We need a folding spray quadcopter for contractors and larger farms that treat fields too wet or steep for a tractor. It has to carry 50 litres (50 kg) and weigh 46 kg ready to fly without liquid, batteries included. We plan on 4,000 a year. With a full tank I want lift of at least one and a half times its weight, and at least 5 minutes of hover on a charge. It should spray 20 litres a minute, and the pilot must be able to change the drop size in flight, from about 100 to 350 microns, without swapping parts.

One person moves it between fields on a small trailer, so it must fold by hand, without tools, to 1.65 m wide, 1.1 m long and 0.85 m high. The spraying gear should also come off the flying part without tools, for washing and because we want to sell other payloads later. Our customers already own chargers for our 48 V, 20 Ah packs, so use those: 6.7 kg each, 114 x 178 mm, 310 mm deep below a slightly wider head that holds the contacts. How many is up to you. They get swapped by hand at the field edge.

It lives in pesticide, fertiliser, dust and rain, and gets hosed down every evening. Parts that people break must be replaceable one at a time. Aim for about $3,500 in parts and assembly, without packs. I'd rather give up a little elegance than miss that. How things are made, and by whom, is open.

**Design reasoning**

## What 96 kg asks of four rotors

Full, the aircraft weighs 96 × 9.81 = 942 N, or 235 N a rotor. The brief's reserve needs 353 N a rotor. I size the structure for 445 N, which the propeller is estimated to give at 2,600 rpm.

Laden hover needs about 12.8 N m at 1,900 rpm: 4 × 12.8 × 199 rad/s = 10.2 kW at the shafts, or some 250 A at 48 V and 85% efficiency. Spraying adds 25 A. Using 80% of the charge, one pack lasts 20 × 0.8 / 275 × 60 = 3.5 minutes and two last 7.0. So there are two packs, in parallel.

## Choices that shape the aircraft

| Question | Chosen | Alternative | Why it loses |
|---|---|---|---|
| Propeller | 1,397 mm | 1,000 mm | 40% more ideal hover power: about 350 A, and 5.1 minutes, with no slack |
| Fold | upright pins | level pins | the arm reaches 605 mm past its hinge: folded down it strikes the ground 552 mm below, folded up it stands 1.16 m high |
| Arm tube | aluminium | carbon | saves about 1.1 kg of 2.8 kg, but the price aim rules it out |
| Drops | spinning discs | pressure nozzles | a nozzle ties drop size to flow |
| Pumps | squeezed tube | diaphragm | needs valves in the liquid; a stopped roller shuts the line by itself |
| Tank | rotomoulded | blow-moulded | dearer tooling for two necks and a sump at 4,000 a year |

Neighbouring rotors stand 1,470 mm apart, so their discs clear by 73 mm.

## Arms that fold and stay stiff

Two decks, 86 mm apart, hold a cast clamp at each corner. At the clamp's outer saddle the stub tube, 50.8 × 2 mm, carries 445 × 0.737 = 328 N m. With a section modulus of 3,600 mm³ that is 91 MPa, a third of 6061-T6's yield.

At the hinge the moment is 445 × 0.514 = 229 N m, less some 23 for the arm's own mass. The lugs are about 10 and 12 mm thick, with an estimated stress of 85 MPa, about half of A356-T6's yield. Fatigue in lugs and tube has still to be worked out. A hand lever hooks the moving sleeve into a cradle, and a set screw takes up the play.

The front arms fold 143° rearward and the rear arms 127° forward, outside them. One side is folded at a time, front arm first. Folding both front arms first would bring the centre of gravity some 260 mm behind the middle. If the feet ended there, the aircraft could tip onto someone, so they bear on the ground out to 360 mm. They do so at the front too, so that one leg serves both sides.

## Rotor drive

| Axis | Needs | Drive gives |
|---|---|---|
| Rotor | 12.8 N m in hover, 21 at 2,450 rpm | 17 rated, 24 peak |
| Disc | 0.23 N m; 0.40 for the finest drops | 0.23 rated, 0.5 peak |
| Pump | to be measured | 1.6 N m rated, 3 peak |

The motor drives the propeller directly. A 17 mm shaft runs in two 6003 bearings; a lip above the upper one takes the lift.

Each blade swings on a 10 mm shoulder screw. Its pull at 2,600 rpm is about 7 kN: 7,000 / ((40 - 14) × 13) = 21 MPa beside the eye. The peak at the eye's edge is higher: damp nylon's creep and fatigue there must be calculated before release. Moulded nylon blades serve the price, but they must be thick. I expect flutter only above 3,100 rpm. That is just 19% above 2,600 rpm, and a thrown blade can kill, so the controllers cap the rotors at 2,450 rpm (3,100 / 2,450 = 1.27).

## From tank to drops

The tank holds 62 litres to the brim and hangs from two rails, with its sloping floor on the legs. Each pump moves about 19 ml a turn, so 570 rpm gives 11 litres a minute.

A 76 mm disc needs torque = flow × speed × radius². At 11 litres a minute and 8,300 rpm: 0.183 × 869 × 0.038² = 0.23 N m. At 16,000 rpm the same torque flings only 5.7 litres a minute. To fling 10, each disc motor must give 0.167 × 1,676 × 0.038² = 0.40 N m steadily, which adds mass, needs a bigger collar and takes over 16 A, so its 12 A plug and its supply, fused at 15 A, must grow too. The model doesn't have this drive: its motor, collar, plug and supply have still to be worked out together.

## Taking the spray gear off

Four posts locate the module and take shear. Two over-centre latches pull it up, each with about 540 N at full thrust. One plug and two valved hose couplings complete the separation. The legs go too, so the flying part needs a stand, which the model lacks. The spray heads and their hoses stay on the arms. To come off too, the heads need clamps and plugs that open by hand, and the hoses open clips outside the arms. The model doesn't have these: the clamp's grip and the hoses' way past the hinge have still to be worked out.

## Materials and processes

| Pieces | Material | Process and what it asks |
|---|---|---|
| Decks, pump plate | 5052-H32 | laser-cut, edges brushed; the plate is also bent |
| Beams | 6063-T6 | one extruded channel, sawn and jig-drilled |
| Rails | 6063-T6 | square tube, welded; the side rails are then drilled in one jig |
| Arm tubes, legs | 6061-T6 | drawn tube; legs bent soft, then aged |
| Sockets, mounts, controller cases, carriers, bells | A380 | die-cast: thin walls, draft |
| Hinge halves | A356, T6 | gravity-cast, since the lugs are too thick for sound die casting; bored and reamed |
| Blade hubs; their plates | 6061-T6 | forged and milled; stamped |
| Blades | PA6-GF30 | moulded in two shots, so that the thick root cools soundly |
| Battery frame, stalks, pump housings | PA6-GF30 | injection-moulded |
| Canopy, nose cover | ASA | injection-moulded |
| Tank | HDPE | rotomoulded, necks routed open |
| Motor shafts; the latches' cross pins and links | 420; 304 stainless | turned; sawn or bent |
| Seals | EPDM, foam | moulded or die-cut |

Bought: packs and sockets, stators and magnet rings, speed controllers, flight computer, radars, cameras, small motors, bearings, most hose fittings and fasteners.

## Wires and hoses through a folding arm

Two busbars join the packs. Each arm carries two 10 mm² wires and a screened data cable, with slack at the hinge. The rear arms also carry a 12 mm hose in one length, so no joint can leak inside the frame. Slit rubber bungs grip everything at the stub. The canopy is gasketed and the floor drains.

## Building and repairing it

The rails, tank, legs and pumps form the module. The bottom deck takes beams, battery frame, busbars and hub board. Each arm is threaded on the bench, laid in the lower half of its clamp and connected before the top deck closes the frame. Propellers and packs go on last. Blades, guards and stalks come off singly. A controller brings its arm cables with it, so for that the top deck has to come off. An opening in the top deck reaches the board and busbars.

## Check against the brief

| Target | Result | Verdict |
|---|---|---|
| 50 litres | 62 to the brim | volume met; strength of the welded rails and tank hangers under 50 kg not shown, to be calculated |
| 46 kg empty | parts add up to about 53 kg, wires and hoses 1.5 | missed by about 8.5 kg |
| Lift 1.5 × weight | 1,580 N at 2,450 rpm: 1.68 at 96 kg, 1.55 at 104 kg | to be tested |
| 5 minutes laden | 7.0 at 96 kg, about 6.2 at 104 kg | to be tested |
| 20 litres a minute | 22 by calculation, 11.4 in the finest drops | missed in the finest drops, else to be tested |
| 100 to 350 microns | set by disc speed | to be tested |
| Folded 1.65 × 1.1 × 0.85 m | about 1.47 × 0.97 × 0.74 m | met |
| Moved by one person | 54.5 - 13.4 = 41 kg without packs | not shown: too heavy to lift alone, so a ramp or winch must be added |
| Folds and separates without tools | levers, latches, plug, couplings; the spray heads stay on the arms | folding met, separation missed for the spray heads |
| Existing packs, swapped by hand | two, lifted out upward; each gives 4 × 134 / 2 = 268 A at full lift, through a 250 A socket | swapping met; a larger socket is needed unless its maker allows 268 A for seconds; current limits, contacts and catch pockets to be checked on a pack |
| Chemicals and hosing | seals, coatings, drains | to be tested |
| Single parts replaceable | screwed or clamped units; an arm tube goes with its bonded hinge half, a controller with its cables | met |
| $3,500 | served by aluminium tubes, moulded blades and the rotomoulded tank | not costed; parts and assembly must be priced before release |
| 4,000 a year | series processes | not shown: output of tools and jigs to be worked out |

These are the weak spots. Full lift at 2,450 rpm takes 24 × (2,450 / 2,600)² = 21 N m of the motor's 24 N m peak. Blade flutter is expected only 27% above that speed, so the aircraft can't be released until damp blades have passed a spin test. The finest drops come at about half flow. The folding order must be taught: with both front arms folded first, the feet reach only 100 mm behind the centre of gravity. As that lies about 500 mm up, a slope of 11° (100 / 500 = 0.2) takes all of it away, and the aircraft could tip onto someone. So the feet must reach further back, or a catch must block the second front arm until a rear one is folded. Carbon arm tubes would be a first step on mass, but a small one. Does the buyer accept 54.5 kg, or a higher price for lighter motors and castings to seek the other 7.4 kg?

design.py (build123d, millimetres) builds the pieces and their assembly, and ends with product, the parts list, where each made piece names the folder of its shop programs. Its other words: bodies: what moves as one, the first standing still; joins: how the copies of a body hold; joints: a tree, each at 0 in the pose drawn; stops: copies that meet at the end of a range; followers: pushed along until they touch; order: each copy with the way it comes from, and how far; show: about six seconds of the product at work; bends: pressed aside as the other moves; carries: the load of its use; yearly: how many are made in a year; spec: the ratings, loads, sizes and flows of such a product; drives: what moves each axis; tools: tool points with their payload; balances: it walks, flies, swims or balances; harnesses: wires and cables with their ends, holds and runs, cut to length. Part 1 of 4:

FILE: design.py
"""Folding 50 litre spray quadcopter: flight platform and spray module. The nose points to -y."""
from functools import cache
from math import atan2, cos, degrees, radians, sin, sqrt, tan

from build123d import *


# ---------------------------------------------------------------- sizes
# Layout. Arms count from the front at -x, anticlockwise from above.
MOTOR_R = 735 * sqrt(2)
ARM_Z = 552
ARM_ANGLES = (-135, -45, 45, 135)
HANDS = (-1, 1, -1, 1)  # 1: the arm folds, and its rotor turns, anticlockwise
FOLDS = (143, 143, 127, 127)  # about upright pins, so that the folded arms overlap
PROP_ANGLES = (132, 91, 128, 59)
TUBE_D, TUBE_WALL = 50.8, 2
WALL, DRAFT, CAST_DRAFT = 2.5, 1, 1.5
SHUT_DRAFT = 3.2  # of an edge along which a mould's halves shut on each other
COVE, RIB_COVE = 1.3, 0.8  # radii in a moulding's inside corners: between walls, and at the roots of ribs and bosses
EDGE_BREAK = 0.3  # what brushing takes off the outline of a laser-cut sheet
SPLIT = 0.3  # half of the gap that clamp screws draw across
WIDE_WASHER = (6.4, 18, 1.6)  # ISO 7093, M6
DOWEL_SEAT = 4.97  # press fit of a 5 m6 dowel
CLINCH_HOLE = {3: 4.2, 4: 5.4, 5: 6.4}  # self-clinching nuts and standoffs, by thread

# Centre frame
DECK_T = 1.9  # at full thrust a socket's bolts bear on it with 85 MPa
FRAME_X, FRAME_Y, WAIST_Y = 142, 205, 122
BEAM_H, BEAM_W, BEAM_WEB, BEAM_FLANGE, BEAM_LINE = 86, 25, 2.5, 5, 14
LINE_X, LINE_Y = FRAME_X - BEAM_LINE, FRAME_Y - BEAM_LINE  # the rows of deck screws
FLOOR_Z, CEILING_Z = ARM_Z - BEAM_H / 2, ARM_Z + BEAM_H / 2
BELLY_Z, DECK_Z = FLOOR_Z - DECK_T, CEILING_Z + DECK_T
SIDE_BEAM_L, CROSS_BEAM_L = 2 * WAIST_Y - 1, 2 * (FRAME_X - BEAM_W) - 1
SOCKET_HALF, SOCKET_END, SOCKET_MOUTH = 42, 318, 334
SOCKET_BOLT_R, SOCKET_BOLT_SIDE = (243, 302), 34.5
STUB_START, PEG_R, PEG_D = 232, 272, 6
WHIP_AT = (206, 178)
HANDLE_H, HANDLE_HALF, HANDLE_FOOT, HANDLE_SCREW, COAX_Y = 90, 15, 88, (62, 40), 54
PANEL_Y, PANEL_Z = 76, 556
PANEL_SCREWS = [(30, 12), (30, -12), (-30, 0)]
POST_Y, POST_HOLE = 88, 17.5  # the module's posts have 0.55 of play all round

# Arm hinge: x runs outward from the butt faces, the pin stands at +y
HINGE_R, PIN_Y, PIN_D = 525, 42, 10
SLEEVE_R, SLEEVE_BORE, SLEEVE_LEAD = 29.5, 51.15, 0.8  # the bore takes drawn tube of 50.8 +- 0.25 with a glue line
INNER_L, INNER_LIP, OUTER_L, OUTER_LIP = 55, 5, 90, 24
FORK_GAP, FORK_H, KNUCKLE_GAP, KNUCKLE_H, PIN_L = 60, 80.2, 33, 57.8, 80  # the lugs carry 206 N m at full thrust
ADJUSTER_X, ADJUSTER_BOSS, LOCK_PLAY = 44, 38, 0.4  # a set screw takes up the play of the lock
DOG_X, DOG_Z = (-32, 38), 33
LEVER_X, LEVER_W, LEVER_PIVOT = 67.5, 26, (10, 40)

# Arm tip: x runs outward from the rotor's axis, z up from the tube's
MOUNT_L, MOUNT_W, MOUNT_LOW, MOTOR_Z = 54, 37, -41, 64
FOOT_WEB, FOOT_RIB, FOOT_LOW, FOOT_SPAN = 4.5, (13, 21), 35, (-46, MOUNT_L)
MOUNT_SCREW, MOUNT_BOLT, GUARD_SCREW = (24, 45), (16, -33), (17, 40)
MOTOR_SCREW = (21.5, 27.5)
CASE_X, CASE_W, CASE_H, CASE_WALL = (-228, -55), 35, 50, 2
CASE_EARS = [(x, y) for x in (-214, -110) for y in (-40, 40)]
CASE_PEG_X = -162  # a peg on the cradle keeps the controller over its leads' hole
LAMP_X, LAMP_H, ESC_END, ESC_LOW = -200, 10, -112, 29
LENS_SCREWS, ESC_SCREWS = [(LAMP_X, y) for y in (-20, 20)], [(-120, y) for y in (-24, 24)]
FLANK_SCREWS, ESC_FLANK, CASE_FLANK = [(x, 36) for x in (-196, -130)], 31.9, 34.15
LEAD_X, AUX_X, HOSE_X, PHASE_X = -185, -135, -38, -60  # where cables and hose leave tube and motor

# Lift motor: z runs up from the carrier's foot
MOTOR_D, STATOR_D, STATOR_BORE, STATOR_Z = 150, 136, 88, (18, 45)
SHAFT_D, BEARING_D, BEARING_W, BEARING_Z = 17, 35, 10, (0, 31)  # bearing 6003
BEARING_TOP, BEARING_SEAT = BEARING_Z[1] + BEARING_W, BEARING_D - 0.01
CARRIER_RIM, RING_TOP, RING_SEAT, BELL_TOP, SPIGOT_D, BAR_STOCK = 11, 50, 144, 62, 22, 22.225

# Propeller: z runs up from the bell
PROP_D, PIVOT_X, HUB_PCD, ROOT_R, ROOT_EYE, BLADE_SEAT = 1397, 50, 44, 20, 14, 26
HUB_ARM_Z, HUB_SEAT, ROOT_T, WASHER_T, HUB_PLATE_T = 15.5, 24.4, 13, 2, 4.76  # a blade's lock nut has 0.66 of travel to set its friction
HUB_H = HUB_SEAT + ROOT_T + 2 * WASHER_T
# A rotor lifts 237 N at 1,900 rpm (12.8 N m) and 445 N at 2,600 rpm (24 N m).
# The blades are thickest at a fifth of the chord, so that their mass lies near the lift: damp, they neither flutter nor diverge below 3,100 rpm.
# Rows: span from the pivot, chord, thickness, pitch angle, rise, and how fast the section thins toward its trailing edge
BLADE_ROWS = [(16, 35, 11.6, 0, 0, 1), (48, 44, 11.8, 5, 0.3, 1), (88, 74, 12, 16, 2.2, 1.6), (138, 104, 11.5, 19, 5.5, 2), (205, 105, 10.2, 15.5, 8.5, 2),
              (300, 91, 8.4, 12.5, 13, 2), (420, 73, 6.4, 9.3, 19, 2), (540, 54, 4.4, 7.6, 24, 2), (615, 40, 3, 7, 27, 1.8), (PROP_D / 2 - PIVOT_X, 22, 2, 6.5, 28, 1.5)]
SPAR_ROWS, SPAR_T, SPAR_COVER = BLADE_ROWS[:8], 4.6, 3
SPAR_PIPS = [(140, 24), (140, -20), (270, 22), (270, -14), (400, 18), (400, -6), (520, 10)]

# Nose and covers. Rows: y, half width, shoulder height, half width of the crown, crown height
COVER_ROWS = [(-300, 65, 600, 51, 606), (-255, 66, 613, 50, 630), (-200, 70, 626, 48, 652), (-120, 78, 636, 47, 667), (-28, 87, 636, 47, 669),
              (60, 90, 634, 48, 667), (130, 88, 623, 50, 652), (182, 84, 609, 55, 627)]
COVER_GAP, CANOPY_WALL, LEDGE_Z, WHIP_LEAD_Y, WHIP_ENTRY = 2.8, 2.2, 626, -122, (75.2, 5.8)  # the canopy's half width there, and its slant
HOOD_EDGE = [(-310, 586), (-288, 586), (-262, 560, 4), (-240, 560, 4), (-222, 610, 8), (-190, 622, 12), (-104, 622, 6), (-90, 606, 3), (-62, 606, 3), (-36, 672)]
HOOD_SCREWS = [(s * x, y) for s in (-1, 1) for x, y in ((46, -160), (48, -70))]
CANOPY_SCREWS = [(s * x, y) for s in (-1, 1) for x, y in ((87, -100), (93, 110))]
RADAR_Y, RADAR_Z, RADAR_D, RADAR_L = -342, 548, 100, 168
NOSE_W, NOSE_L, NOSE_SCREW, RADAR_SCREW, NOSE_DOOR = 60, 86, (95, 16), (36, 18), 22
POD_Y, POD_Z, POD_H, POD_DUCT = -292, 492, 52, (0, -260)  # the sensors look down ahead of the guard bar
POD_SCREWS = [(s * 44, y) for s in (-1, 1) for y in (-280, -256)]
SENSORS = {"Terrain radar": (-28, -305), "Front camera": (27, -324), "Down camera": (33, -296)}
SENSOR_SCREW = 14
BAR_D, BAR_BEND, BAR_X, BAR_SCREW_Y = 12.7, 28, 108, (-LINE_Y, -150)
BAR_PATH = [(BAR_X, -138, BELLY_Z - BAR_D / 2), (BAR_X, -226, BELLY_Z - BAR_D / 2), (62, -250, 408)]
COMPUTER_Y, COMPUTER_FEET, DAMPER_H = -126, (24, 50), 8

# Supply
BATTERY_X, BATTERY_Y, BATTERY_SIZE = 61, 354, (114, 178, 310)
BAY_W, BAY_END, BAY_LOW, BAY_BOLT, BAY_FLANGE = 124, 448, 505, (104, 26), (6, 1.4)
POLES = [(95, 570), (55, 538)]  # y and height of the plus and the minus busbar
BUSBAR, TERMINAL_X, FUSE_TAG = (144, 22, 3.04), (-42, -21, 21, 42), 0.8
BAY_PLAY, BAY_WALL, BAY_PLATE_T = 0.3, 3.85, 3.04  # ribs guide a pack fore and aft; plates back the front wall
CATCH_AT, CATCH_SCREW, CATCH_REACH, CATCH_TRAVEL = (122.5, 310), (8.5, 16), 8, 7  # a sprung bolt enters each pack's head by 6
PLUG_SCREW, CONTACT_D, CONTACTS, DATA_PINS = (24, 546), 10, [(-14, 238), (14, 238)], [(-3, 252), (3, 252)]
HUB_BOARD, HUB_BOARD_Y, SPRAY_BOARD, SPRAY_BOARD_Z = (140, 96), -16, (92, 92), 322
FEED_PADS, MODULE_PADS = [(x, 41) for x in (-6, 6)], [(x, 41) for x in range(27, 46, 6)]  # leads soldered to the hub
BOARD_T, BOARD_EDGE, STANDOFF_H = 1.6, 5, 8
HOSE_PASS, MODULE_SOCKET_AT, DRAIN_AT = (98, 78), (20, 166), (60, 168)
SENSOR_TIES, RAIL_TIE, TIE_MOUNT_H = [(x, -150) for x in (-33, -11, 11, 33)], -20, 5

# Module latch: x runs outward from the side beam
LATCH_PIVOT, LATCH_CROSS, LATCH_W, LATCH_SCREW = (16.5, 520), (12.5, 540), 32, (22, 562)
LINK_D, LINK_HALF, LINK_BEND, LINK_TOP, LINK_THREAD, CROSS_PIN = 8, 31, 11, 558, 20, (12.7, 78)  # 540 N at full thrust bend a link to 115 MPa

# Spray module
RAIL, RAIL_WALL, RAIL_CORNER, RAIL_Z, RAIL_Y, CROSS_RAIL_L = 31.75, 1.4, 3, 452, 205, 288
RAIL_TOP, SIDE_RAIL_L, PLATE_Y = RAIL_Z + RAIL / 2, 2 * RAIL_Y - RAIL, RAIL_Y + RAIL / 2
LEG_D, LEG_WALL, LEG_BEND, LEG_BOLT_X = 28.575, 1.5, 63, (82, 99)
SADDLE_PEG, LEG_SLEEVE = 4.5, (5.3, 8, 24.25)  # the sleeves keep the bolts from crushing the leg
# The feet bear out to 360, which is 100 beyond the centre of gravity when both front arms are folded first.
LEG_PATH = [(66, -RAIL_Y, RAIL_Z), (197, -RAIL_Y, RAIL_Z), (256, -471, LEG_D / 2), (256, -168, LEG_D / 2), (232, -88, 177)]
TANK_WALL, TANK_EDGE, TANK_X, TANK_Y, TANK_TOP = 2.6, 14, 354, 205, RAIL_Z - RAIL / 2 - 1.5
TANK_SLOPE = ((TANK_X, 250), (110, 148))
# three points on each facet of one quarter
TANK_FACETS = [((TANK_X, 0, 250), (TANK_X, 0, 350), (350, 138, 250)), ((350, 138, 250), (350, 138, 350), (245, TANK_Y, 250)),
               ((TANK_X, 0, 250), (110, 0, 148), (110, 138, 151)), ((0, TANK_Y, 236), (99, TANK_Y, 236), (0, 120, 150)),
               ((TANK_X, 0, 358), (285, 0, 410), (285, 138, 406)), ((285, 0, 410), (170, 0, 436), (170, 138, 433)),
               ((0, TANK_Y, 394), (99, TANK_Y, 394), (0, 150, 434))]
KEEL_FACETS = [((126, 0, 170), (97, 0, 108), (94, 90, 108)), ((0, 122, 170), (50, 122, 170), (0, 80, 112)),
               ((97, 0, 108), (30, 0, 95), (30, 80, 102))]
# shallow panels in the front and rear walls: middle, half width, depth
TANK_PANELS = [(0, 56, 7), (-212, 14, 6), (212, 14, 6)]
SCOOP_FACETS = [((0, TANK_Y, 280), (50, TANK_Y, 280), (0, 122, 168)), ((74, TANK_Y, 280), (102, TANK_Y, 236), (66, 122, 168))]
NECK_AT, NECK_LEAN, NECK_D, NECK_BORE = (311, 458), 22, 104, 80
THREAD_PITCH, THREAD_H, THREAD_TIP, THREAD_START, CAP_PLAY, CAP_SKIRT = 5, 2.4, 1.4, -16.5, 0.7, -18  # a rotomoulded neck strays by 1%
BEAD_W, BEAD_END, BEAD_TOP, HANGER_Y = 46, 194, RAIL_Z - RAIL / 2, 168  # the tank hangs by two beads, bolted close to its upright walls
OUTLET_Y, OUTLET_Z, OUTLET_D, OUTLET_BORE, BARB_X, TAIL_TOP = 66, 70, 36, 20, 7.2, 28
G1, G1_PITCH, NIPPLE_L, NIPPLE_SPIGOT = 33.249, 2.309, 20, 24  # the outlet is a union with the pipe thread G1
OUTLET_SHEET, OUTLET_SEAL, TAIL_ROOT = 3, 2.4, 8.6  # its gasket free and squeezed
HOSE_D, TAIL_D, BARB_D = 12, 9.5, 10.8  # hose 12 x 9, spiral-reinforced against kinks
GASKET_SHEET, GASKET_T = 6, 3.9  # free, and squeezed by its cap
CAP_TOP = GASKET_T + 3
KEEPER_L, KEEPER_BOLT, LEVEL_Y, LEVEL_SCREW = 40, 11, 90, 24
SHEET, PLATE_W, PLATE_FLANGE, PLATE_FOLD_Z, PLATE_BEND, PLATE_BOLT, COUPLING_Z = 2.28, 74, 16, 244, 2.5, 36, 484
BOX_Z, BOX_SIZE, BOX_SCREW, GROMMETS = 314, (104, 140, 26), (60, 40), [(-22, 258), (22, 258)]
BOX_GASKET, BOX_GAP, BOX_CABLE = 3, 2, 5  # the gasket free and squeezed, and the cables' height over it
BOX_ENTRIES = {"Module grommet": (20, 6), "Level grommet": (-20, 3.5)}  # place and bore
PUMP_X, PUMP_Z, TRACK_R, PUMP_H, PUMP_END, CARRIER_H = 52, 178, 43, 43, 46, 16.8
PUMP_TUBE, PUMP_BORE, PUMP_MID, PUMP_PCD = 17, 12, 23.5, 32
ROLLER_D, ROLLER_W, ROLLER_R, ROLLER_PIN = 24, 24, 26.9, 30  # a roller squeezes the two walls of the tube by 18%
PORT_Y, ROLLER_BEARING = TRACK_R - PUMP_TUBE / 2, (19, 6)  # two bearings 626 in each roller
PUMP_EARS = [(x, s * y) for s in (-1, 1) for x, y in ((-34.5, 34.5), (34, 49))]

# Atomizer stalk: z runs up along it from the knuckle
STALK_Z, STALK_LEAN, KNUCKLE_W, STALK_LEAD_Z, STALK_LEAD_D = -66, 9, 17, -40, 12
COLLAR_R, COLLAR_TOP, COLLAR_FLOOR, COLLAR_SCREW_Z = 22, -158, -240, -168
FEED_PORT, FEED_X, FEED_BORE, FEED_END = (-19.5, -245.5), -30, 20.6, -255
FEED_FACE = FEED_PORT[0] - 0.1  # the port's drafted face, where it stands out furthest
DISC_D, DISC_Z, ATOMIZER_PCD, ATOMIZER_SIZE = 76, -262, 30, (36, 56)

# ---------------------------------------------------------------- features
ADD, CUT, KEEP = Mode.ADD, Mode.SUBTRACT, Mode.INTERSECT
X, Y, Z = Vector(1, 0, 0), Vector(0, 1, 0), Vector(0, 0, 1)
BOTH = (-1, 1)


def four(x, y):
    return [(-x, -y), (x, -y), (x, y), (-x, y)]


def ring_of(count, r, start=0):
    return [(r * cos(radians(start + 360 * k / count)), r * sin(radians(start + 360 * k / count))) for k in range(count)]


def rect(u0, u1, v0, v1, r=0):
    return [(u0, v0, r), (u1, v0, r), (u1, v1, r), (u0, v1, r)]


def symmetric(half):
    """The corners at +u, followed by their mirror images."""
    return half + [(-p[0], *p[1:]) for p in reversed(half) if p[0]]


def diagonal(r, side=0):
    return (r - side) / sqrt(2), (r + side) / sqrt(2)


def sketch(corners, inset=0):
    """A face through corners (u, v) or (u, v, radius), drawn in by inset."""
    if sum(a[0] * b[1] - a[1] * b[0] for a, b in zip(corners, corners[1:] + corners[:1])) < 0:
        corners = corners[::-1]
    points, moved, radii = [Vector(c[:2]) for c in corners], [], []
    for k, (point, corner) in enumerate(zip(points, corners)):
        a, b = (point - points[k - 1]).normalized(), (points[(k + 1) % len(points)] - point).normalized()
        moved.append(point + Z.cross(a + b) * (inset / (1 + a.dot(b))))
        radii.append(corner[2] - (inset if a.cross(b).Z > 0 else -inset) if len(corner) > 2 and corner[2] else 0)
    with BuildSketch() as face:
        Polygon(*moved, align=None)
        for point, r in zip(moved, radii):
            if r > 0:
                fillet(face.vertices().sort_by_distance(point)[0], r)
    return face.sketch.face()


def pad(corners, start, end, draft=0, on=Plane.XY, inset=0, edge=0, mode=ADD):
    """An extrusion that narrows by its draft toward its end, where its edge may be rounded."""
    h, foot = abs(end - start), Pos(0, 0, start) * sketch(corners, inset)
    with BuildPart() as feature:
        if draft:
            loft([foot, Pos(0, 0, end) * sketch(corners, inset + h * tan(radians(draft)))], ruled=True)
        else:
            extrude(foot, h, dir=Z if end > start else -Z)
        if edge:
            fillet(feature.faces().sort_by(Axis.Z)[-1 if end > start else 0].edges(), edge)
    add(on.location * feature.part, mode=mode)


def turned(profile, on=Plane.XY, arc=360, mode=ADD):
    """A profile (r, z) revolved about the plane's normal."""
    revolve(on.location * (Plane.XZ * sketch(profile)), Axis(on.origin, on.z_dir), arc, mode=mode)


def pins(spots, d, start, end, draft=0, on=Plane.XY, mode=ADD):
    """Round bosses or holes, d across at their start, narrowing by their draft."""
    h, way = abs(end - start), Z if end > start else -Z
    planes = [Plane((u, v, start), z_dir=way) for u, v in spots]
    made = [Solid.make_cone(d / 2, d / 2 - h * tan(radians(draft)), h, p) if draft else Solid.make_cylinder(d / 2, h, p) for p in planes]
    add([on.location * m for m in made], mode=mode)


def boss(spot, angle, d, reach, start, end, draft):
    """A boss that runs on, at that angle, into a wall."""
    r = d / 2
    pad([(-r, -r, r - 0.2), (reach, -r), (reach, r), (-r, r, r - 0.2)], start, end, draft, Plane(Pos(*spot) * Rot(0, 0, angle)))


def upright(edges):
    """Those that run nearly along z."""
    return edges.filter_by(lambda edge: abs((edge % 0.5).Z) > 0.9)


def block(x0, x1, y0, y1, z0, z1, mode=ADD):
    add(Solid.make_box(x1 - x0, y1 - y0, z1 - z0, Plane((x0, y0, z0))), mode=mode)


def hole(at, along, d, depth, tap=0, ream=False, sink=0, pitch=0):
    """A machined hole; tap is the depth of its thread, pitch that of a fine one, sink the width of its countersink."""
    return {"at": tuple(at), "along": tuple(along), "d": d, "depth": depth, "tap": tap, "ream": ream, "sink": sink, "pitch": pitch}


TAP_DRILL = {3: 2.5, 4: 3.3, 5: 4.2, 6: 5, 10: 8.5}
PITCH = {3: 0.5, 4: 0.7, 5: 0.8, 6: 1, 8: 1.25, 10: 1.5}
CENTRE = [(0, 0)]


def tap_drill(h):
    return h["d"] - h["pitch"] if h["pitch"] else TAP_DRILL[h["d"]]


def drill(holes):
    for h in holes:
        r, core = h["d"] / 2, (tap_drill(h) if h["tap"] else h["d"]) / 2
        thread = [(r, h["tap"]), (core, h["tap"])] if h["tap"] else []
        mouth = [(h["sink"] / 2, 0), (r, h["sink"] / 2 - r)] if h["sink"] else [(r, 0)]
        turned([(0, 0), *mouth, *thread, (core, h["depth"]), (0, h["depth"] + 0.6 * core)], Plane(h["at"], z_dir=h["along"]), mode=CUT)


def bent(points, radius, d, wall=0):
    """Rod or tube bent through points."""
    with BuildLine() as line:
        FilletPolyline(*points, radius=radius)
    with BuildSketch(Plane(points[0], z_dir=Vector(points[1]) - Vector(points[0]))) as section:
        Circle(d / 2)
        if wall:
            Circle(d / 2 - wall, mode=CUT)
    sweep(section.sketch, line.wire())


def hose_tail(tip, length):
    """A barbed tail whose tip lies on a plane; its clip sits behind the barb."""
    turned([(0, -length), (TAIL_D / 2, -length), (TAIL_D / 2, -5.5), (BARB_D / 2, -5.5), (BARB_D / 2, -5), (4.3, 0), (0, 0)], tip)


def hexagon(flats):
    return ring_of(6, flats / sqrt(3))


def mirrored(shape):
    with BuildPart() as p:
        add(shape)
        mirror(about=Plane.XZ, mode=Mode.REPLACE)
    return p.part


FRONT = Plane.XZ  # u = x, v = z, normal -y
SIDE = Plane.YZ  # u = y, v = z, normal +x

# ---------------------------------------------------------------- centre frame
CORNER = [(WAIST_Y + SOCKET_HALF * sqrt(2), WAIST_Y, 8), (*diagonal(SOCKET_END, -SOCKET_HALF), 8),
          (*diagonal(SOCKET_END, SOCKET_HALF), 8), (FRAME_Y - SOCKET_HALF * sqrt(2), FRAME_Y, 8)]
CORNER_BOLTS = [diagonal(r, s * SOCKET_BOLT_SIDE) for r in SOCKET_BOLT_R for s in BOTH]
SOCKET_BOLTS = [p for x, y in CORNER_BOLTS for p in four(x, y)]
SIDE_ROW, CROSS_ROW = (-110, -28, 28, 110), (-BAR_X, -78, 78, BAR_X)
DECK_SCREWS = [(s * LINE_X, y) for s in BOTH for y in SIDE_ROW] + [(x, s * LINE_Y) for s in BOTH for x in CROSS_ROW]
BAR_SCREWS = [(s * BAR_X, y) for y in BAR_SCREW_Y for s in BOTH]
SENSOR_SCREWS = [(x + s * SENSOR_SCREW, y) for x, y in SENSORS.values() for s in BOTH]
DAMPERS = [(x, COMPUTER_Y + y) for x, y in four(*COMPUTER_FEET)]
WHIPS = [(s * WHIP_AT[0], -WHIP_AT[1]) for s in BOTH]


def board_holes(size):
    return four(size[0] / 2 - BOARD_EDGE, size[1] / 2 - BOARD_EDGE)


HUB_STANDOFFS = [(x, HUB_BOARD_Y + y) for x, y in board_holes(HUB_BOARD)]


def deck(tongue=()):
    rear = [(FRAME_X, WAIST_Y, 3), *CORNER]
    pad(symmetric([*tongue, *[(x, -y, r) for x, y, r in reversed(rear)], *rear]), 0, DECK_T)
    chamfer(edges().filter_by(Plane.XY), EDGE_BREAK)
    pins(SOCKET_BOLTS, 6.6, 0, DECK_T, mode=CUT)
    pins(DECK_SCREWS, 4.5, 0, DECK_T, mode=CUT)


def make_top_deck():
    with BuildPart() as p:
        deck()
        pad(rect(-76, 76, -66, 160, 16), 0, DECK_T, mode=CUT)  # service opening
        pins(four(LINE_X, HANDLE_FOOT), 4.5, 0, DECK_T, mode=CUT)
        pins(four(LINE_X, COAX_Y)[:2], 9, 0, DECK_T, mode=CUT)
        for spots, size in ((DAMPERS, 3), (CANOPY_SCREWS, 4), (WHIPS, 5)):
            pins(spots, CLINCH_HOLE[size], 0, DECK_T, mode=CUT)
    return p.part


def make_bottom_deck():
    with BuildPart() as p:
        deck([(NOSE_W, -FRAME_Y - NOSE_L, 6), (NOSE_W, -FRAME_Y, 3)])
        for spots, d in ((four(LINE_X, POST_Y), POST_HOLE), (BAR_SCREWS[2:], CLINCH_HOLE[4]), (POD_SCREWS, 4), ([POD_DUCT], 23), (four(*DRAIN_AT), 5),
                         (HUB_STANDOFFS, CLINCH_HOLE[3]), ([MODULE_SOCKET_AT], 16.3), (four(*HOSE_PASS)[2:], 20)):
            pins(spots, d, 0, DECK_T, mode=CUT)
    return p.part


BEAM_SECTION = [(y, s * z, r) for s in BOTH for y, z, r in [(0, BEAM_H / 2, 1), (-BEAM_W, BEAM_H / 2, 1), (-BEAM_W, BEAM_H / 2 - BEAM_FLANGE, 1),
                                                             (-BEAM_WEB, BEAM_H / 2 - BEAM_FLANGE, 2)][::-s]]


def flange_holes(row, d, sides=BOTH, tap=0):
    return [hole((x, -BEAM_LINE, s * BEAM_H / 2), Z * -s, d, 9, tap) for s in sides for x in row]


def web_holes(spots, d):
    return [hole((x, 0, z - ARM_Z), -Y, d, 7) for x, z in spots]


PLUG_SCREWS = [(s * BATTERY_X + t * PLUG_SCREW[0], PLUG_SCREW[1]) for s in BOTH for t in BOTH]
POLE_HOLES = [(s * BATTERY_X, z - 8) for s in BOTH for _, z in POLES]
BAY_BOLTS = [(x, ARM_Z + z) for x, z in four(*BAY_BOLT)]
NOSE_SCREWS = [(x, ARM_Z + z) for x, z in four(*NOSE_SCREW)]
SIDE_BEAM_HOLES = (flange_holes(SIDE_ROW, 4, tap=7) + flange_holes((-HANDLE_FOOT, HANDLE_FOOT), 4, [1], 7) + flange_holes((-COAX_Y, COAX_Y), 9, [1])
                   + flange_holes((-POST_Y, POST_Y), POST_HOLE, [-1]) + web_holes([(s * PANEL_Y, PANEL_Z) for s in BOTH], 25)
                   + web_holes([(s * (PANEL_Y + u), PANEL_Z + v) for s in BOTH for u, v in PANEL_SCREWS], CLINCH_HOLE[3])
                   + web_holes([(s * LATCH_SCREW[0], LATCH_SCREW[1]) for s in BOTH], 5.5))
FRONT_BEAM_HOLES = flange_holes(CROSS_ROW, 4, tap=7) + web_holes(NOSE_SCREWS, CLINCH_HOLE[4]) + web_holes([(s * NOSE_DOOR, ARM_Z) for s in BOTH], 25)
REAR_BEAM_HOLES = flange_holes(CROSS_ROW, 4, tap=7) + web_holes(BAY_BOLTS + PLUG_SCREWS, 5.5) + web_holes(POLE_HOLES, 24)


def beam(length, holes):
    with BuildPart() as p:
        pad(BEAM_SECTION, -length / 2, length / 2, on=SIDE)
        drill(holes)
    return p.part


def make_side_beam():
    return beam(SIDE_BEAM_L, SIDE_BEAM_HOLES)


def make_front_beam():
    return beam(CROSS_BEAM_L, FRONT_BEAM_HOLES)


def make_rear_beam():
    return beam(CROSS_BEAM_L, REAR_BEAM_HOLES)


SOCKET_PLAN = [(95, WAIST_Y, 8), *CORNER, (95, FRAME_Y, 8)]
SOCKET_OPENING = [(90, 0), (FRAME_X - BEAM_W, 0), (FRAME_X - BEAM_W + (BEAM_H / 2 + 1) * tan(radians(SHUT_DRAFT)), BEAM_H / 2 + 1), (90, BEAM_H / 2 + 1)]
ALONG_STUB = Plane((0, 0, 0), x_dir=(-1, 1, 0), z_dir=(1, 1, 0))


@cache
def make_socket_half_a():
    """Half of a frame corner: two of them clamp a stub between the decks."""
    top = BEAM_H / 2
    with BuildPart() as p:
        pad(SOCKET_PLAN, SPLIT, top, CAST_DRAFT)
        pad(SOCKET_PLAN, SPLIT, top - 2, CAST_DRAFT, inset=2.2, edge=1.5, mode=CUT)
        for r in SOCKET_BOLT_R:  # saddle ribs
            pad([diagonal(r + u, v) for u, v in four(2.2, SOCKET_BOLT_SIDE)], top - 1, SPLIT, CAST_DRAFT)
        for spot, angle in zip(CORNER_BOLTS, (-45, 112, -45, 135)):
            boss(spot, angle, 13.5, 13, top - 1, SPLIT, CAST_DRAFT)
        pad(SOCKET_PLAN, SPLIT, top, CAST_DRAFT, mode=KEEP)
        for s, start in ((-1, 224), (1, 256)):  # a flange along the split
            pad([(*diagonal(u, s * v), r) for u, v, r in rect(start, SOCKET_END - 9, SOCKET_HALF - 1.5, SOCKET_HALF + 3.5, 1.2)], SPLIT, 2.8, CAST_DRAFT)
        turned([(20, SOCKET_END - 2), (31, SOCKET_END - 2), (30, SOCKET_MOUTH - 1, 1.5), (20, SOCKET_MOUTH)], ALONG_STUB, 180)
        block(0, 300, 0, 300, -1, SPLIT, CUT)
        pins(CENTRE, TUBE_D, STUB_START - 5, SOCKET_MOUTH + 1, on=ALONG_STUB, mode=CUT)
        pins([diagonal(PEG_R)], PEG_D + 0.7, top - 1, TUBE_D / 2 - 2.5, CAST_DRAFT)
        pins(CORNER_BOLTS, 8.8, top, 0, CAST_DRAFT, mode=CUT)
        pins([WHIP_AT], 11, top, top - 3, 5, mode=CUT)
        pad(SOCKET_OPENING, -300, 0, on=FRONT, mode=CUT)
    return p.part


def make_socket_half_b():
    return mirrored(make_socket_half_a())


HANDLE_PLAN = symmetric([(28, 66, 8), (44, 48, 8), (44, 0, 3.5), (80, 0, 3.5), (80, 62, 12), (54, HANDLE_H, 12)])
HANDLE_NOTCHES = [([(s * u, 0) for s in BOTH], d) for u, d in ((HANDLE_FOOT, 4.5), (COAX_Y, 8))]  # for the foot screws and the coax


def make_handle_half():
    """Two of them, screwed face to face, are a carrying handle and the radome of a satellite antenna."""
    u, v = HANDLE_SCREW
    with BuildPart() as p:
        pad(HANDLE_PLAN, 0, HANDLE_HALF, 0.6, edge=3)
        for s in BOTH:
            pad(rect(s * 74, s * (HANDLE_FOOT + 8), 0, 4), 0, 10, 0.6)
        pad(HANDLE_PLAN, 0, HANDLE_HALF - 2.2, 0.6, inset=2.2, edge=0.8, mode=CUT)
        pins([(u, v)], 11.5, HANDLE_HALF - 1, 0, DRAFT)
        pins([(u, v)], 7.4, HANDLE_HALF, 3, DRAFT, mode=CUT)
        pins([(u, v)], 3.2, 3, 0, mode=CUT)
        pins([(-u, v)], 7, HANDLE_HALF - 1, 0, DRAFT)
        pins([(-u, v)], 2.5, 0, 12, 0.6, mode=CUT)
        for spots, d in HANDLE_NOTCHES:
            pins(spots, d, -5, 1, on=FRONT, mode=CUT)
    return p.part


PANEL_PLAN = [(-40, -25, 4), (10, -25, 20), (40, -19, 8), (40, 19, 8), (10, 25, 20), (-40, 25, 4)]


def make_side_panel():
    with BuildPart() as p:
        pad(PANEL_PLAN, 0, 4.5, 3)
        pad(PANEL_PLAN, 4.5, 2, 3, inset=2.2, mode=CUT)
        pad(rect(-23, 23, -1, 1, 0.8), 2, 3.5, 3)
        pins(PANEL_SCREWS, 3.4, 0, 2, mode=CUT)
    return p.part


# ---------------------------------------------------------------- nose and covers
@cache
def cover_body(inset):
    """The faceted back of the aircraft, from the radar to the batteries."""
    with BuildPart() as p:
        loft([FRONT.offset(-y) * sketch(symmetric([(w + 2, 540), (w - 1, shoulder, 12), (crown, top, 12)]), inset) for y, w, shoulder, crown, top in COVER_ROWS])
    return p.part


def hood_body(inset):
    with BuildPart() as p:
        add(cover_body(inset))
        pad([(-298 + inset, 550), (-28 + inset, 550), (-28 + inset, 700), (-294 + inset, 700)], -100, 100, on=SIDE, mode=KEEP)
    return p.part


def make_nose_cover():
    with BuildPart() as room:
        add(hood_body(WALL))
        fillet(room.faces().sort_by(Axis.Y)[0].edges().sort_by(Axis.Z)[1:], COVE)
        pins(HOOD_SCREWS, 13.5, 680, LEDGE_Z, DRAFT, mode=CUT)
        fillet(room.edges(Select.NEW), COVE)
    with BuildPart() as p:
        add(hood_body(0))
        add(room.part, mode=CUT)
        pad([*HOOD_EDGE, (HOOD_EDGE[-1][0], 690), (HOOD_EDGE[0][0], 690)], -100, 100, on=SIDE, mode=KEEP)
        pins(HOOD_SCREWS, 9.5, 680, LEDGE_Z + WALL, DRAFT, mode=CUT)
        fillet(p.edges(Select.LAST).filter_by(GeomType.CIRCLE), 0.5)  # as much as the screw's head leaves
        pins(HOOD_SCREWS, 3.8, LEDGE_Z, LEDGE_Z + WALL, mode=CUT)
    return p.part


HATCH = rect(-39, 39, -194, -46, 6)  # over the flight computer
BOX_NOTCH = symmetric([(5.5, 0, 0), (4.5, 10, 4)])  # takes an edge grommet


@cache
def canopy_body(inset):
    with BuildPart() as p:
        add(cover_body(COVER_GAP + inset))
        pad([(-204, 570), (180, 570), (176, 690), (-44, 690), (-60, LEDGE_Z, 2), (-202, LEDGE_Z, 4)], -100, 100, on=SIDE, inset=inset, mode=KEEP)
        fillet(p.edges(Select.NEW).filter_by_position(Axis.Z, 580, 700), CANOPY_WALL + COVE - inset)
    return p.part


CANOPY_Z = DECK_Z + BOX_GAP
CANOPY_SEAL = [symmetric([(69 - less, less - FRAME_Y, 2), *[(w - 0.5 - less, y, 0) for y, w, *_ in COVER_ROWS[3:-1]], (83 - less, 181 - less, 2)]) for less in (0, 6.2)]
WHIP_NOTCH = [(WHIP_LEAD_Y + u, CANOPY_Z + v, r) for u, v, r in BOX_NOTCH]


def make_canopy():
    with BuildPart() as p:
        add(canopy_body(0))
        for x, y in CANOPY_SCREWS:
            pad(rect(x * 0.8, x * 1.08, y - 8, y + 8, 5), CANOPY_Z, CANOPY_Z + 3, 2)
            fillet(p.edges(Select.NEW).sort_by(Axis.Z)[-1], COVE)
        add(canopy_body(CANOPY_WALL), mode=CUT)
        block(-110, 110, -220, 200, 500, CANOPY_Z, CUT)
        pad(HATCH, 680, 615, DRAFT, mode=CUT)
        pins(CANOPY_SCREWS, 9, CANOPY_Z, DECK_Z, 2)  # feet that limit the gasket's squeeze
        pins(CANOPY_SCREWS, 4.7, CANOPY_Z + 3, DECK_Z, DRAFT, mode=CUT)
        pins(HOOD_SCREWS, 7.5, LEDGE_Z - 1, LEDGE_Z - 11, DRAFT)
        fillet(p.edges(Select.NEW), RIB_COVE)
        pins(HOOD_SCREWS, 2.8, LEDGE_Z, LEDGE_Z - 11, mode=CUT)
        pad(WHIP_NOTCH, -100, 100, on=SIDE, mode=CUT)
    return p.part


def flat_gasket(outlines):
    with BuildPart() as p:
        for outline, mode in zip(outlines, (ADD, CUT)):
            pad(outline, 0, BOX_GASKET, mode=mode)
    return p.part


def make_canopy_gasket():
    """Keeps what runs over the deck out of the service opening"""
    return flat_gasket(CANOPY_SEAL)


NOSE_PLAN = rect(-NOSE_W, NOSE_W, -70, DECK_Z - ARM_Z, 8)
NOSE_FOOT = [(-80, 0), (0.3 - BEAM_H / 2, 0), (0.3 - BEAM_H / 2 + NOSE_L * tan(radians(SHUT_DRAFT)), NOSE_L), (-80, NOSE_L)]  # open to the deck's tongue
RADAR_SCREWS = [(x, RADAR_Z - ARM_Z + z) for x, z in four(*RADAR_SCREW)]


def make_nose_bracket():
    """z runs forward from the front beam, y up."""
    with BuildPart() as p:
        pad(NOSE_PLAN, 0, NOSE_L, DRAFT, edge=4)
        for y in (-22, -4, 14):  # ribs along its cheeks
            pad(rect(-NOSE_W - 2.5, NOSE_W + 2.5, y - 1.6, y + 1.6), 0, NOSE_L - 14, 0.6)
            fillet(upright(p.edges(Select.NEW)), 1.5)
        pad(symmetric([(NOSE_W - 4, -38), (104, -24, 8), (104, 24, 8), (NOSE_W - 4, 38)]), 0, 3.5, 2)
        fillet(p.edges(Select.NEW).group_by(Axis.Z)[-1], COVE)
        pad(NOSE_PLAN, 0, NOSE_L - 3, DRAFT, inset=WALL, edge=1.5, mode=CUT)
        pad(NOSE_FOOT, -70, 70, on=SIDE, mode=CUT)
        pins(four(*NOSE_SCREW), 4.5, 0, 4, mode=CUT)
        pins(RADAR_SCREWS, 4.5, NOSE_L - 3, NOSE_L, mode=CUT)
        pins([(-16, RADAR_Z - ARM_Z)], 18, NOSE_L - 3, NOSE_L, mode=CUT)
    return p.part


POD_PLAN, POD_WINDOW = rect(-57, 57, -48, 48, 7), [(3, -POD_H), (51, -POD_H), (49, -12, 4), (5, -12, 4)]


def make_camera_housing():
    """A ribbed hood under the radar, open downward, with a window for the front camera. It hangs from the deck's tongue on four bosses round a cable duct."""
    own = lambda spots: [(x, y - POD_Y) for x, y in spots]
    top = BELLY_Z - POD_Z
    with BuildPart() as p:
        pad(POD_PLAN, -POD_H, 0, DRAFT, inset=-1, edge=3)
        for x in (-46, -37, -28, -19, -10):
            pad(rect(x - 1.4, x + 1.4, -52, -47), -POD_H, -12, DRAFT)
            fillet(upright(p.edges(Select.NEW)), RIB_COVE)
        pad(POD_PLAN, -POD_H, -WALL, DRAFT, inset=1.2, edge=1, mode=CUT)
        pad(POD_WINDOW, 43, 54, on=FRONT, mode=CUT)
        pins(own(POD_SCREWS), 8, 0, top, DRAFT)
        for x, y in own(POD_SCREWS[1::2]):
            pad(rect(x - 1.1, x + 1.1, 2, y, 0.8), 0, top - 2, DRAFT)
            fillet(upright(p.edges(Select.NEW)), COVE)
        pins(own([POD_DUCT]), 22.5, 0, top + 4, DRAFT)
        roof = p.faces().filter_by(Plane.XY).filter_by_position(Axis.Z, -0.1, 0.1)[0]
        fillet(roof.inner_wires().edges(), RIB_COVE)
        pins(own(POD_SCREWS), 2.95, top, 1, 0.7, mode=CUT)
        pins(own([POD_DUCT]), 18, top + 4, -WALL, DRAFT, mode=CUT)
        pins(own(SENSOR_SCREWS), 3.4, 0, -WALL, mode=CUT)
    return p.part


BAR_POINTS = symmetric(BAR_PATH)
BAR_HOLES = [hole((x, y, BELLY_Z), -Z, 4.5, BAR_D + 1) for x, y in BAR_SCREWS]


def make_guard_bar():
    with BuildPart() as p:
        bent(BAR_POINTS, BAR_BEND, BAR_D, TUBE_WALL)
        drill(BAR_HOLES)
    return p.part


# ---------------------------------------------------------------- supply
BAY_PLAN = [(-BAY_W, FRAME_Y - 5), (BAY_W, FRAME_Y - 5), (BAY_W, BAY_END, 12), (-BAY_W, BAY_END, 12)]
BAY_MID = (BAY_LOW + CEILING_Z) / 2
BAY_SIDE_RIBS, BAY_END_RIBS, BAY_GUIDES = (270, 350, 420), (100, 46), (32, 90)
BAY_RIB = (4.5, 1.4, 1.5, 0.8)  # height, half thickness, radii at root and tip
CATCH_SCREWS = [(x, CATCH_AT[1] + y) for x, y in four(CATCH_AT[0] + CATCH_SCREW[0], CATCH_SCREW[1])]
BAY_PLATE = rect(-10, 15, -16, 16, 3)


def catch_ledge(side, start, end, half):
    return rect(side * (BAY_W + start), side * (BAY_W + end), CATCH_AT[1] - half, CATCH_AT[1] + half, 1.4)


def rib_corners(foot, out, height, half, root, tip):
    """A rib that stands on a wall at foot, as corners of an outline that has the wall on its left."""
    along = Z.cross(out)
    corners = [(-half, 0, root), (-half, height, tip), (half, height, tip), (half, 0, root)]
    return [(*tuple(Vector(foot) + along * u + out * v)[:2], r) for u, v, r in corners]


@cache
def bays():
    """Drawn at their mouths; toward half height the guides close in on the pack."""
    inner, outer, near, far = 1.2, BAY_W - 3, FRAME_Y + 3.5, BAY_END - 3
    front, rear = (BATTERY_Y + s * (BATTERY_SIZE[1] / 2 + BAY_PLAY + (CEILING_Z - BAY_MID) * tan(radians(0.6))) for s in BOTH)
    outline = [(outer, near, 1.5), (inner, near, 1.5), *rib_corners((inner, front - 1), X, 22.3, 1, 1.8, 0), (inner, far, 1.5),
               *[c for x in BAY_GUIDES for c in rib_corners((x, far), -Y, far - rear, 1, 1.1, 0)],
               (outer, far, 9), *rib_corners((outer, front - 1), -X, 22.5, 1, 1.8, 0)]
    with BuildPart() as p:
        for end, s in [(end, s) for end in (BAY_LOW, CEILING_Z) for s in BOTH]:
            pad([(s * x, y, r) for x, y, r in outline], end, BAY_MID, 0.6)
    return p.part


def make_battery_frame():
    """Two upright bays. Its walls are thickest at half height, where the mould parts."""
    ribbed = symmetric([BAY_PLAN[1], *[c for y in BAY_SIDE_RIBS for c in rib_corners((BAY_W, y), X, *BAY_RIB)],
                        BAY_PLAN[2], *[c for x in BAY_END_RIBS for c in rib_corners((x, BAY_END), Y, *BAY_RIB)]])
    with BuildPart() as p:
        pad(ribbed, BAY_MID, CEILING_Z, 0.6)
        pad(BAY_PLAN, BAY_MID, BAY_MID + BAY_FLANGE[1], 2, inset=-BAY_FLANGE[0])
        fillet(p.edges(Select.NEW).group_by(Axis.Z)[-1], COVE)
        mirror(about=Plane.XY.offset(BAY_MID))
        add(bays(), mode=CUT)
        for s in BOTH:  # a cored ledge for each catch
            pad(catch_ledge(s, -1.5, 17, 25.5), BAY_MID, CEILING_Z, 0.6)
            pad(catch_ledge(s, 0, 14.5, 23), BAY_MID - 3, CEILING_Z - 3, 0.6, edge=RIB_COVE, mode=CUT)
        pins(CATCH_SCREWS, 8.8, CEILING_Z - 2, CEILING_Z - 12, DRAFT)
        pins(CATCH_SCREWS, 3.55, CEILING_Z, CEILING_Z - 12, 0.7, mode=CUT)
        block(-140, 140, FRAME_Y - 20, FRAME_Y, 490, 610, CUT)
        for spots, d in ((BAY_BOLTS, 8.2), (PLUG_SCREWS, 5.6)):
            pins(spots, d, -FRAME_Y, -FRAME_Y - 5, 0.6, FRONT, CUT)
        pins(POLE_HOLES, 24, -FRAME_Y, -FRAME_Y - 5, DRAFT, FRONT, CUT)
    return p.part


def make_bay_plate():
    """Clamps the frame's front wall right up to its side wall."""
    with BuildPart() as p:
        pad(BAY_PLATE, 0, BAY_PLATE_T)
        pins(CENTRE, 5.5, 0, BAY_PLATE_T, mode=CUT)
    return p.part


BUSBAR_PLAN = rect(-BUSBAR[0] / 2, BUSBAR[0] / 2, -BUSBAR[1] / 2, BUSBAR[1] / 2, 4)
BUSBAR_HOLES = [([(s * BATTERY_X, 0) for s in BOTH], 6.6), ([(x, 0) for x in (0, *TERMINAL_X)], CLINCH_HOLE[5])]


def make_busbar():
    thick = BUSBAR[2]
    with BuildPart() as p:
        pad(BUSBAR_PLAN, 0, thick)
        for spots, d in BUSBAR_HOLES:
            pins(spots, d, 0, thick, mode=CUT)
    return p.part


def board(size, wire_holes=()):
    with BuildPart() as p:
        block(-size[0] / 2, size[0] / 2, -size[1] / 2, size[1] / 2, 0, BOARD_T)
        for spots, d in ((board_holes(size), 3.2), *wire_holes):
            pins(spots, d, 0, BOARD_T, mode=CUT)
    return p.part


def make_hub_board():
    return board(HUB_BOARD, [(FEED_PADS, 3.7), (MODULE_PADS, 2.1)])


def make_spray_board():
    return board(SPRAY_BOARD)


# ---------------------------------------------------------------- module latch
LATCH_BASE_HOLES = [hole((LATCH_PIVOT[0], -23, LATCH_PIVOT[1]), Y, DOWEL_SEAT, 48, ream=True)]
LATCH_LEVER_HOLES = [hole((x, -LATCH_W / 2, z), Y, d, LATCH_W + 1) for (x, z), d in ((LATCH_PIVOT, 5.2), (LATCH_CROSS, 13))]
CROSS_PIN_HOLES = [hole((0, s * LINK_HALF, CROSS_PIN[0] / 2), -Z, LINK_D + 0.4, 14) for s in BOTH]
KEEPER_PAD, PAD_SQUEEZE = 2, 0.4  # the pad keeps the link taut and lets it pass dead centre
LINK_Z = RAIL_TOP - KEEPER_PAD + PAD_SQUEEZE - LINK_D / 2
LINK_POINTS = [(LATCH_CROSS[0], s * LINK_HALF, z) for s, z in ((-1, LINK_TOP), (-1, LINK_Z), (1, LINK_Z), (1, LINK_TOP))]
LATCH_PLAN = rect(-LATCH_W / 2, LATCH_W / 2, 506.5, 594, 5)  # fully open, its lower end stands on the base
LATCH_HEEL = [(2, 501), (23.5, 502.5), (9.5, 510.5), (9.5, 526), (2, 533)]
KEEPER_SECTION = [(0, -26, 0.5), (4, -26, 1), (4, 0, 0.5), (14.6, 0, 0.5), (15.6, -8.5, 1), (19.6, -8.5, 1), (19.6, 5, 4), (0, 5, 3)]
KEEPER_HOLES = [hole((4, s * KEEPER_BOLT, -RAIL / 2), -X, 5.5, 5, sink=11.2) for s in BOTH]


def make_latch_base(machined=True):
    with BuildPart() as p:
        pad(symmetric([(23, 510, 3), (23, 546, 3), (30, 554, 3), (30, 570, 5)]), 0, 3, 3, SIDE)
        for s in BOTH:
            pad(rect(s * 16.3, s * 22, 512, 528, 2), 2, 23.5, 2, SIDE, edge=1)
        pins([(s * LATCH_SCREW[0], LATCH_SCREW[1]) for s in BOTH], 6, 3, 0, 5, SIDE, CUT)
        drill(LATCH_BASE_HOLES if machined else [])
    return p.part


def make_latch_lever(machined=True):
    """Shut, the cross pin lies inboard of the pivot, so the link's pull holds the lever against its base."""
    with BuildPart() as p:
        pad(LATCH_PLAN, 3, 23, 0.6, SIDE, edge=3)
        pad(LATCH_PLAN, 3, 20, 0.6, SIDE, inset=3.5, mode=CUT)
        pad(LATCH_HEEL, -20, 20, on=FRONT, mode=CUT)
        pad(rect(-11.5, 11.5, 562, 589.5, 3), 23, 22.3, 10, SIDE, mode=CUT)
        for z in range(569, 586, 4):
            pad(rect(-7, 7, z, z + 1.8), 22.3, 23, 10, SIDE)
        pad(symmetric([(7, 513, 1.5), (5.5, 525, 1.5)]), 23, 24, 10, SIDE)  # thumb pad
        drill(LATCH_LEVER_HOLES if machined else [])
    return p.part


def make_cross_pin():
    with BuildPart() as p:
        pins(CENTRE, CROSS_PIN[0], -CROSS_PIN[1] / 2, CROSS_PIN[1] / 2, on=FRONT)
        drill(CROSS_PIN_HOLES)
    return p.part


def make_latch_link():
    with BuildPart() as p:
        bent(LINK_POINTS, LINK_BEND, LINK_D)
    return p.part


def make_keeper():
    with BuildPart() as p:
        pad(KEEPER_SECTION, -KEEPER_L / 2, KEEPER_L / 2, on=FRONT)
        drill(KEEPER_HOLES)
    return p.part


# ---------------------------------------------------------------- arms
def wall_holes(x, d, ways):
    return [hole(X * x + way * (TUBE_D / 2), -way, d, 4 + d / 5) for way in ways]


STUB_SPAN, ARM_SPAN = (STUB_START, HINGE_R - INNER_LIP), (HINGE_R + OUTER_LIP, MOTOR_R + MOUNT_L - 0.5)
STUB_HOLES = wall_holes(PEG_R, PEG_D, (Z, -Z)) + wall_holes(HINGE_R + DOG_X[0], 5.2, (Z, -Z))
ARM_HOLES = (wall_holes(HINGE_R + DOG_X[1], 5.2, (Z, -Z)) + wall_holes(MOTOR_R, PEG_D, (Y, -Y)) + wall_holes(MOTOR_R + LEAD_X, 24, [Z])
             + wall_holes(MOTOR_R + AUX_X, 12, [Z]) + wall_holes(MOTOR_R + HOSE_X, 25, [-Z]) + wall_holes(MOTOR_R + CASE_PEG_X, PEG_D, [-Z]))


def arm_tube(span, holes):
    with BuildPart() as p:
        turned(rect(TUBE_D / 2 - TUBE_WALL, TUBE_D / 2, *span), SIDE)
        drill(holes)
    return p.part


def make_stub_tube():
    return arm_tube(STUB_SPAN, STUB_HOLES)


def make_arm_tube():
    return arm_tube(ARM_SPAN, ARM_HOLES)


BUNG_WIRES, BUNG_HOSE = 9, -9


def make_cable_bung():
    """Grips the arm's wires and hose where they enter the stub. It is slit, and goes round them once they are threaded"""
    r = TUBE_D / 2 - TUBE_WALL + 0.3
    with BuildPart() as p:
        turned([(0, -2), (r + 1.8, -2), (r + 1.8, 0), (r, 0), (r, 9), (r - 1, 10), (r - 3, 10), (r - 3.5, 2), (0, 2)], SIDE)
        pad(rect(-0.9, 0.9, BUNG_HOSE, 30), 10, -2, DRAFT, SIDE, mode=CUT)
        pins([(0, BUNG_WIRES)], 13, -2, 2, on=SIDE, mode=CUT)
        pins([(0, BUNG_HOSE)], HOSE_D, -2, 2, on=SIDE, mode=CUT)
    return p.part


def dog_holes(x):
    return [hole((x, 0, s * DOG_Z), Z * -s, 5, 12, tap=10) for s in BOTH]

INNER_HINGE_HOLES = dog_holes(DOG_X[0]) + [hole((0, PIN_Y, FORK_H / 2), -Z, PIN_D, FORK_H + 2, ream=True), hole((ADJUSTER_X, -ADJUSTER_BOSS, 0), Y, 6, 13, tap=10)]
OUTER_HINGE_HOLES = (dog_holes(DOG_X[1]) + [hole((0, PIN_Y, KNUCKLE_H / 2), -Z, 12, KNUCKLE_H + 2, ream=True)]
                     + [hole((LEVER_X + 20, LEVER_PIVOT[0], s * LEVER_PIVOT[1]), -X, DOWEL_SEAT, 42, ream=True) for s in BOTH])
CRADLE = [(SLEEVE_R + 0.3, -LOCK_PLAY), (SLEEVE_R + 2.3, OUTER_L)]
FORK_FLOOR, FORK_THROAT = PIN_Y - 16, rect(0, 22, -29.3, 29.3)


def lug_room(gap, start):
    """What a slide leaves open between two lugs."""
    return [(start, -gap / 2, 1.5), (start + 100, -gap / 2 - 3.2), (start + 100, gap / 2 + 3.2), (start, gap / 2, 1.5)]


FORK_ROOM, KNUCKLE_ROOM = lug_room(FORK_GAP - 3, 20), lug_room(KNUCKLE_GAP - 1.6, 10)


def tube_seat(mouth, lip):
    pins(CENTRE, SLEEVE_BORE, mouth, lip, on=SIDE, mode=CUT)
    pins(CENTRE, SLEEVE_BORE + 2 * SLEEVE_LEAD, mouth, mouth + (2 if lip > mouth else -2), 45, SIDE, CUT)


def make_inner_hinge(machined=True):
    """Sleeve, fork and the cradle that the arm swings into. It is alike above and below, so it serves both hands."""
    bore, top = SLEEVE_BORE / 2, FORK_H / 2
    with BuildPart() as p:
        for s in BOTH:
            pad([(-50, 2, 3), (-0.8, 2, 3), (-0.8, 10, 8), (13.5, 28, 12), (13.5, PIN_Y + 14, 13), (-10, PIN_Y + 14, 13), (-50, 13, 6)], s * 18, s * top, 2)
            pad([(0, s * 29), (7, s * 29.8), (25, s * top), (25, s * 45), (0, s * 45)], -52, 20, on=SIDE, mode=CUT)
            pad([(-46, 9, 1.5), (-12, 9, 2), (-12, 27, 3), (-16, 33, 3), (-18, 37, 1.5)], s * top, s * (FORK_GAP / 2 + 2.5), 8, mode=CUT)
            pins([(0, PIN_Y)], PIN_D - 1.2, s * top, s * 27, 3, mode=CUT)
            pins([(DOG_X[0], 0)], 12, s * 24, s * DOG_Z, 3)
            pad(rect(LEVER_X - 11, LEVER_X + 11, -20.5, -14, 1.5), s * 26, s * 41, 2)  # the lever's tooth
            pad(rect(LEVER_X - 11, LEVER_X + 11, -38, -33, 1), 0, s * 2, DRAFT)  # rib for the lever's catch
        pad(FORK_ROOM, -INNER_L - 1, 20, on=SIDE, mode=CUT)
        pad(FORK_THROAT, 14, -LOCK_PLAY, 2, SIDE, mode=CUT)
        turned([(0, -INNER_L), (28.3, -INNER_L, 1), (SLEEVE_R, -14), (SLEEVE_R, 0), (0, 0)], SIDE)
        turned([(27, -22), (34, -6, 6), (35, OUTER_L - 2, 1.5), (27, OUTER_L - 2)], SIDE.rotated((105, 0, 0)), 150)
        pins([(ADJUSTER_X, 0)], 12, 31, ADJUSTER_BOSS, on=FRONT)
        turned([(0, -INNER_L), (bore - 0.3, -INNER_L), (bore - 1.3, -INNER_LIP), (22.8, -INNER_LIP), (23.3, -LOCK_PLAY), *CRADLE, (0, OUTER_L)], SIDE, mode=CUT)
        if machined:
            tube_seat(-INNER_L, -INNER_LIP)
            for s in BOTH:
                pad(rect(-45, 20, FORK_FLOOR, 60), s * 20, s * FORK_GAP / 2, mode=CUT)
            drill(INNER_HINGE_HOLES)
    return p.part


def make_outer_hinge(machined=True):
    """Sleeve with two bushed lugs that turn in the fork, and the ears of the lever."""
    bore = SLEEVE_BORE / 2
    with BuildPart() as p:
        for s in BOTH:
            top = KNUCKLE_H / 2 - 0.8
            pad([(0.2, 10), (53, 10), (53, 20, 3), (9, PIN_Y + 15, 14), (-15, PIN_Y + 15, 14.5), (-15, PIN_Y - 11, 12), (0.2, 26.5, 5)], s * 15, s * top, 2)
            pad([(10, 15, 2), (43, 15, 1.5), (18, 38, 1.5), (15, 30, 3), (10, 23, 3)], s * top, s * (top - 6), 8, mode=CUT)
            pad([(7, s * 24), (19, s * 24), (19, s * top), (7, s * 28.5)], 1.1, 6.6, on=SIDE)  # blends the lug into the sleeve
            pins([(0, PIN_Y)], 21.5, s * top, s * KNUCKLE_H / 2, 10)
        pad(KNUCKLE_ROOM, -20, 55, on=SIDE, mode=CUT)
        turned([(0, 0), (SLEEVE_R, 0), (SLEEVE_R + 0.15, 10), (29.3, 14), (29, 54), (28.2, 62), (SLEEVE_R + 1.2, 68), (SLEEVE_R + 1.2, OUTER_L, 1), (0, OUTER_L)], SIDE)
        for s in BOTH:
            pins([(DOG_X[1], 0)], 12, s * 24, s * DOG_Z, 3)
            for t in BOTH:
                pad(rect(LEVER_X + t * 12.8, LEVER_X + t * 19.5, 2, 18, 2.5), s * 21, s * 47, CAST_DRAFT, edge=1.5)
        for s in BOTH:
            pins([(0, PIN_Y)], 11.4, s * KNUCKLE_H / 2, s * 14, 3.2, mode=CUT)
        turned([(0, 0), (23.3, 0), (22.4, OUTER_LIP), (bore - 1.5, OUTER_LIP), (bore - 0.3, OUTER_L), (0, OUTER_L)], SIDE, mode=CUT)
        if machined:
            tube_seat(OUTER_L, OUTER_LIP)
            drill(OUTER_HINGE_HOLES)
    return p.part


def make_arm_lever():
    """Its hook drops behind the cradle's tooth, in line with the pivot, and its springy tail clicks 0.8 under the rib.
    The hook's ramp draws the sleeve onto the adjuster, which is set so that the lever shuts with 40 N."""
    side = [(16.5, 34, 5), (16.5, 46.5, 6), (-4, 51, 20), (-29, 49, 18), (-46, 24, 25), (-46, -2, 10), (-53, -18, 1.5), (-49.5, -20, 1.5), (-43, -7, 2),
            (-37.2, -3.7), (-37.2, -2.3), (-43.4, -2.3, 1.5), (-43.4, 18, 2.5), (-32, 19, 2), (-23, 29), (-20.15, 37), (-20.15, 42), (-8, 42, 3), (3, 34, 4)]
    pockets = [[(-24, 45, 1), (-28.5, 44, 4), (-43.5, 21, 1), (-33.5, 21.6, 2), (-26, 31), (-24, 37)],
               [(-21.5, 44.7, 0.6), (-7, 44.7), (4.4, 37.2, 0.8), (4.4, 43), (8.5, 45.6, 0.4), (-5, 48), (-21.5, 47, 0.6)]]
    with BuildPart() as p:
        for s in BOTH:
            pad(side, 0, s * LEVER_W / 2, 0.6, SIDE)
        for s in BOTH:
            for pocket in pockets:
                pad(pocket, s * LEVER_W / 2, s * 1.8, 0.6, SIDE, mode=CUT)
            pins([LEVER_PIVOT], 5.45, s * LEVER_W / 2, 0, 0.7, SIDE, CUT)
    return p.part


MOUNT_PLAN, MOUNT_TOP = rect(-MOUNT_L, MOUNT_L, MOUNT_LOW, 80, 7), MOTOR_Z - FOOT_WEB - 0.2
MOUNT_CROWN = [(FOOT_LOW - 1.7, 0), (FOOT_LOW - 0.5, FOOT_RIB[1] + 0.4), (MOUNT_TOP, FOOT_RIB[1] + 0.4), (MOUNT_TOP - 0.9, MOUNT_W + 1), (90, MOUNT_W + 1), (90, 0)]
MOUNT_NOTCH, OUT_HOSE, OUT_LEAD = symmetric([(11, 0, 0), (10, 14, 3)]), (-1, 0), (6, 8)
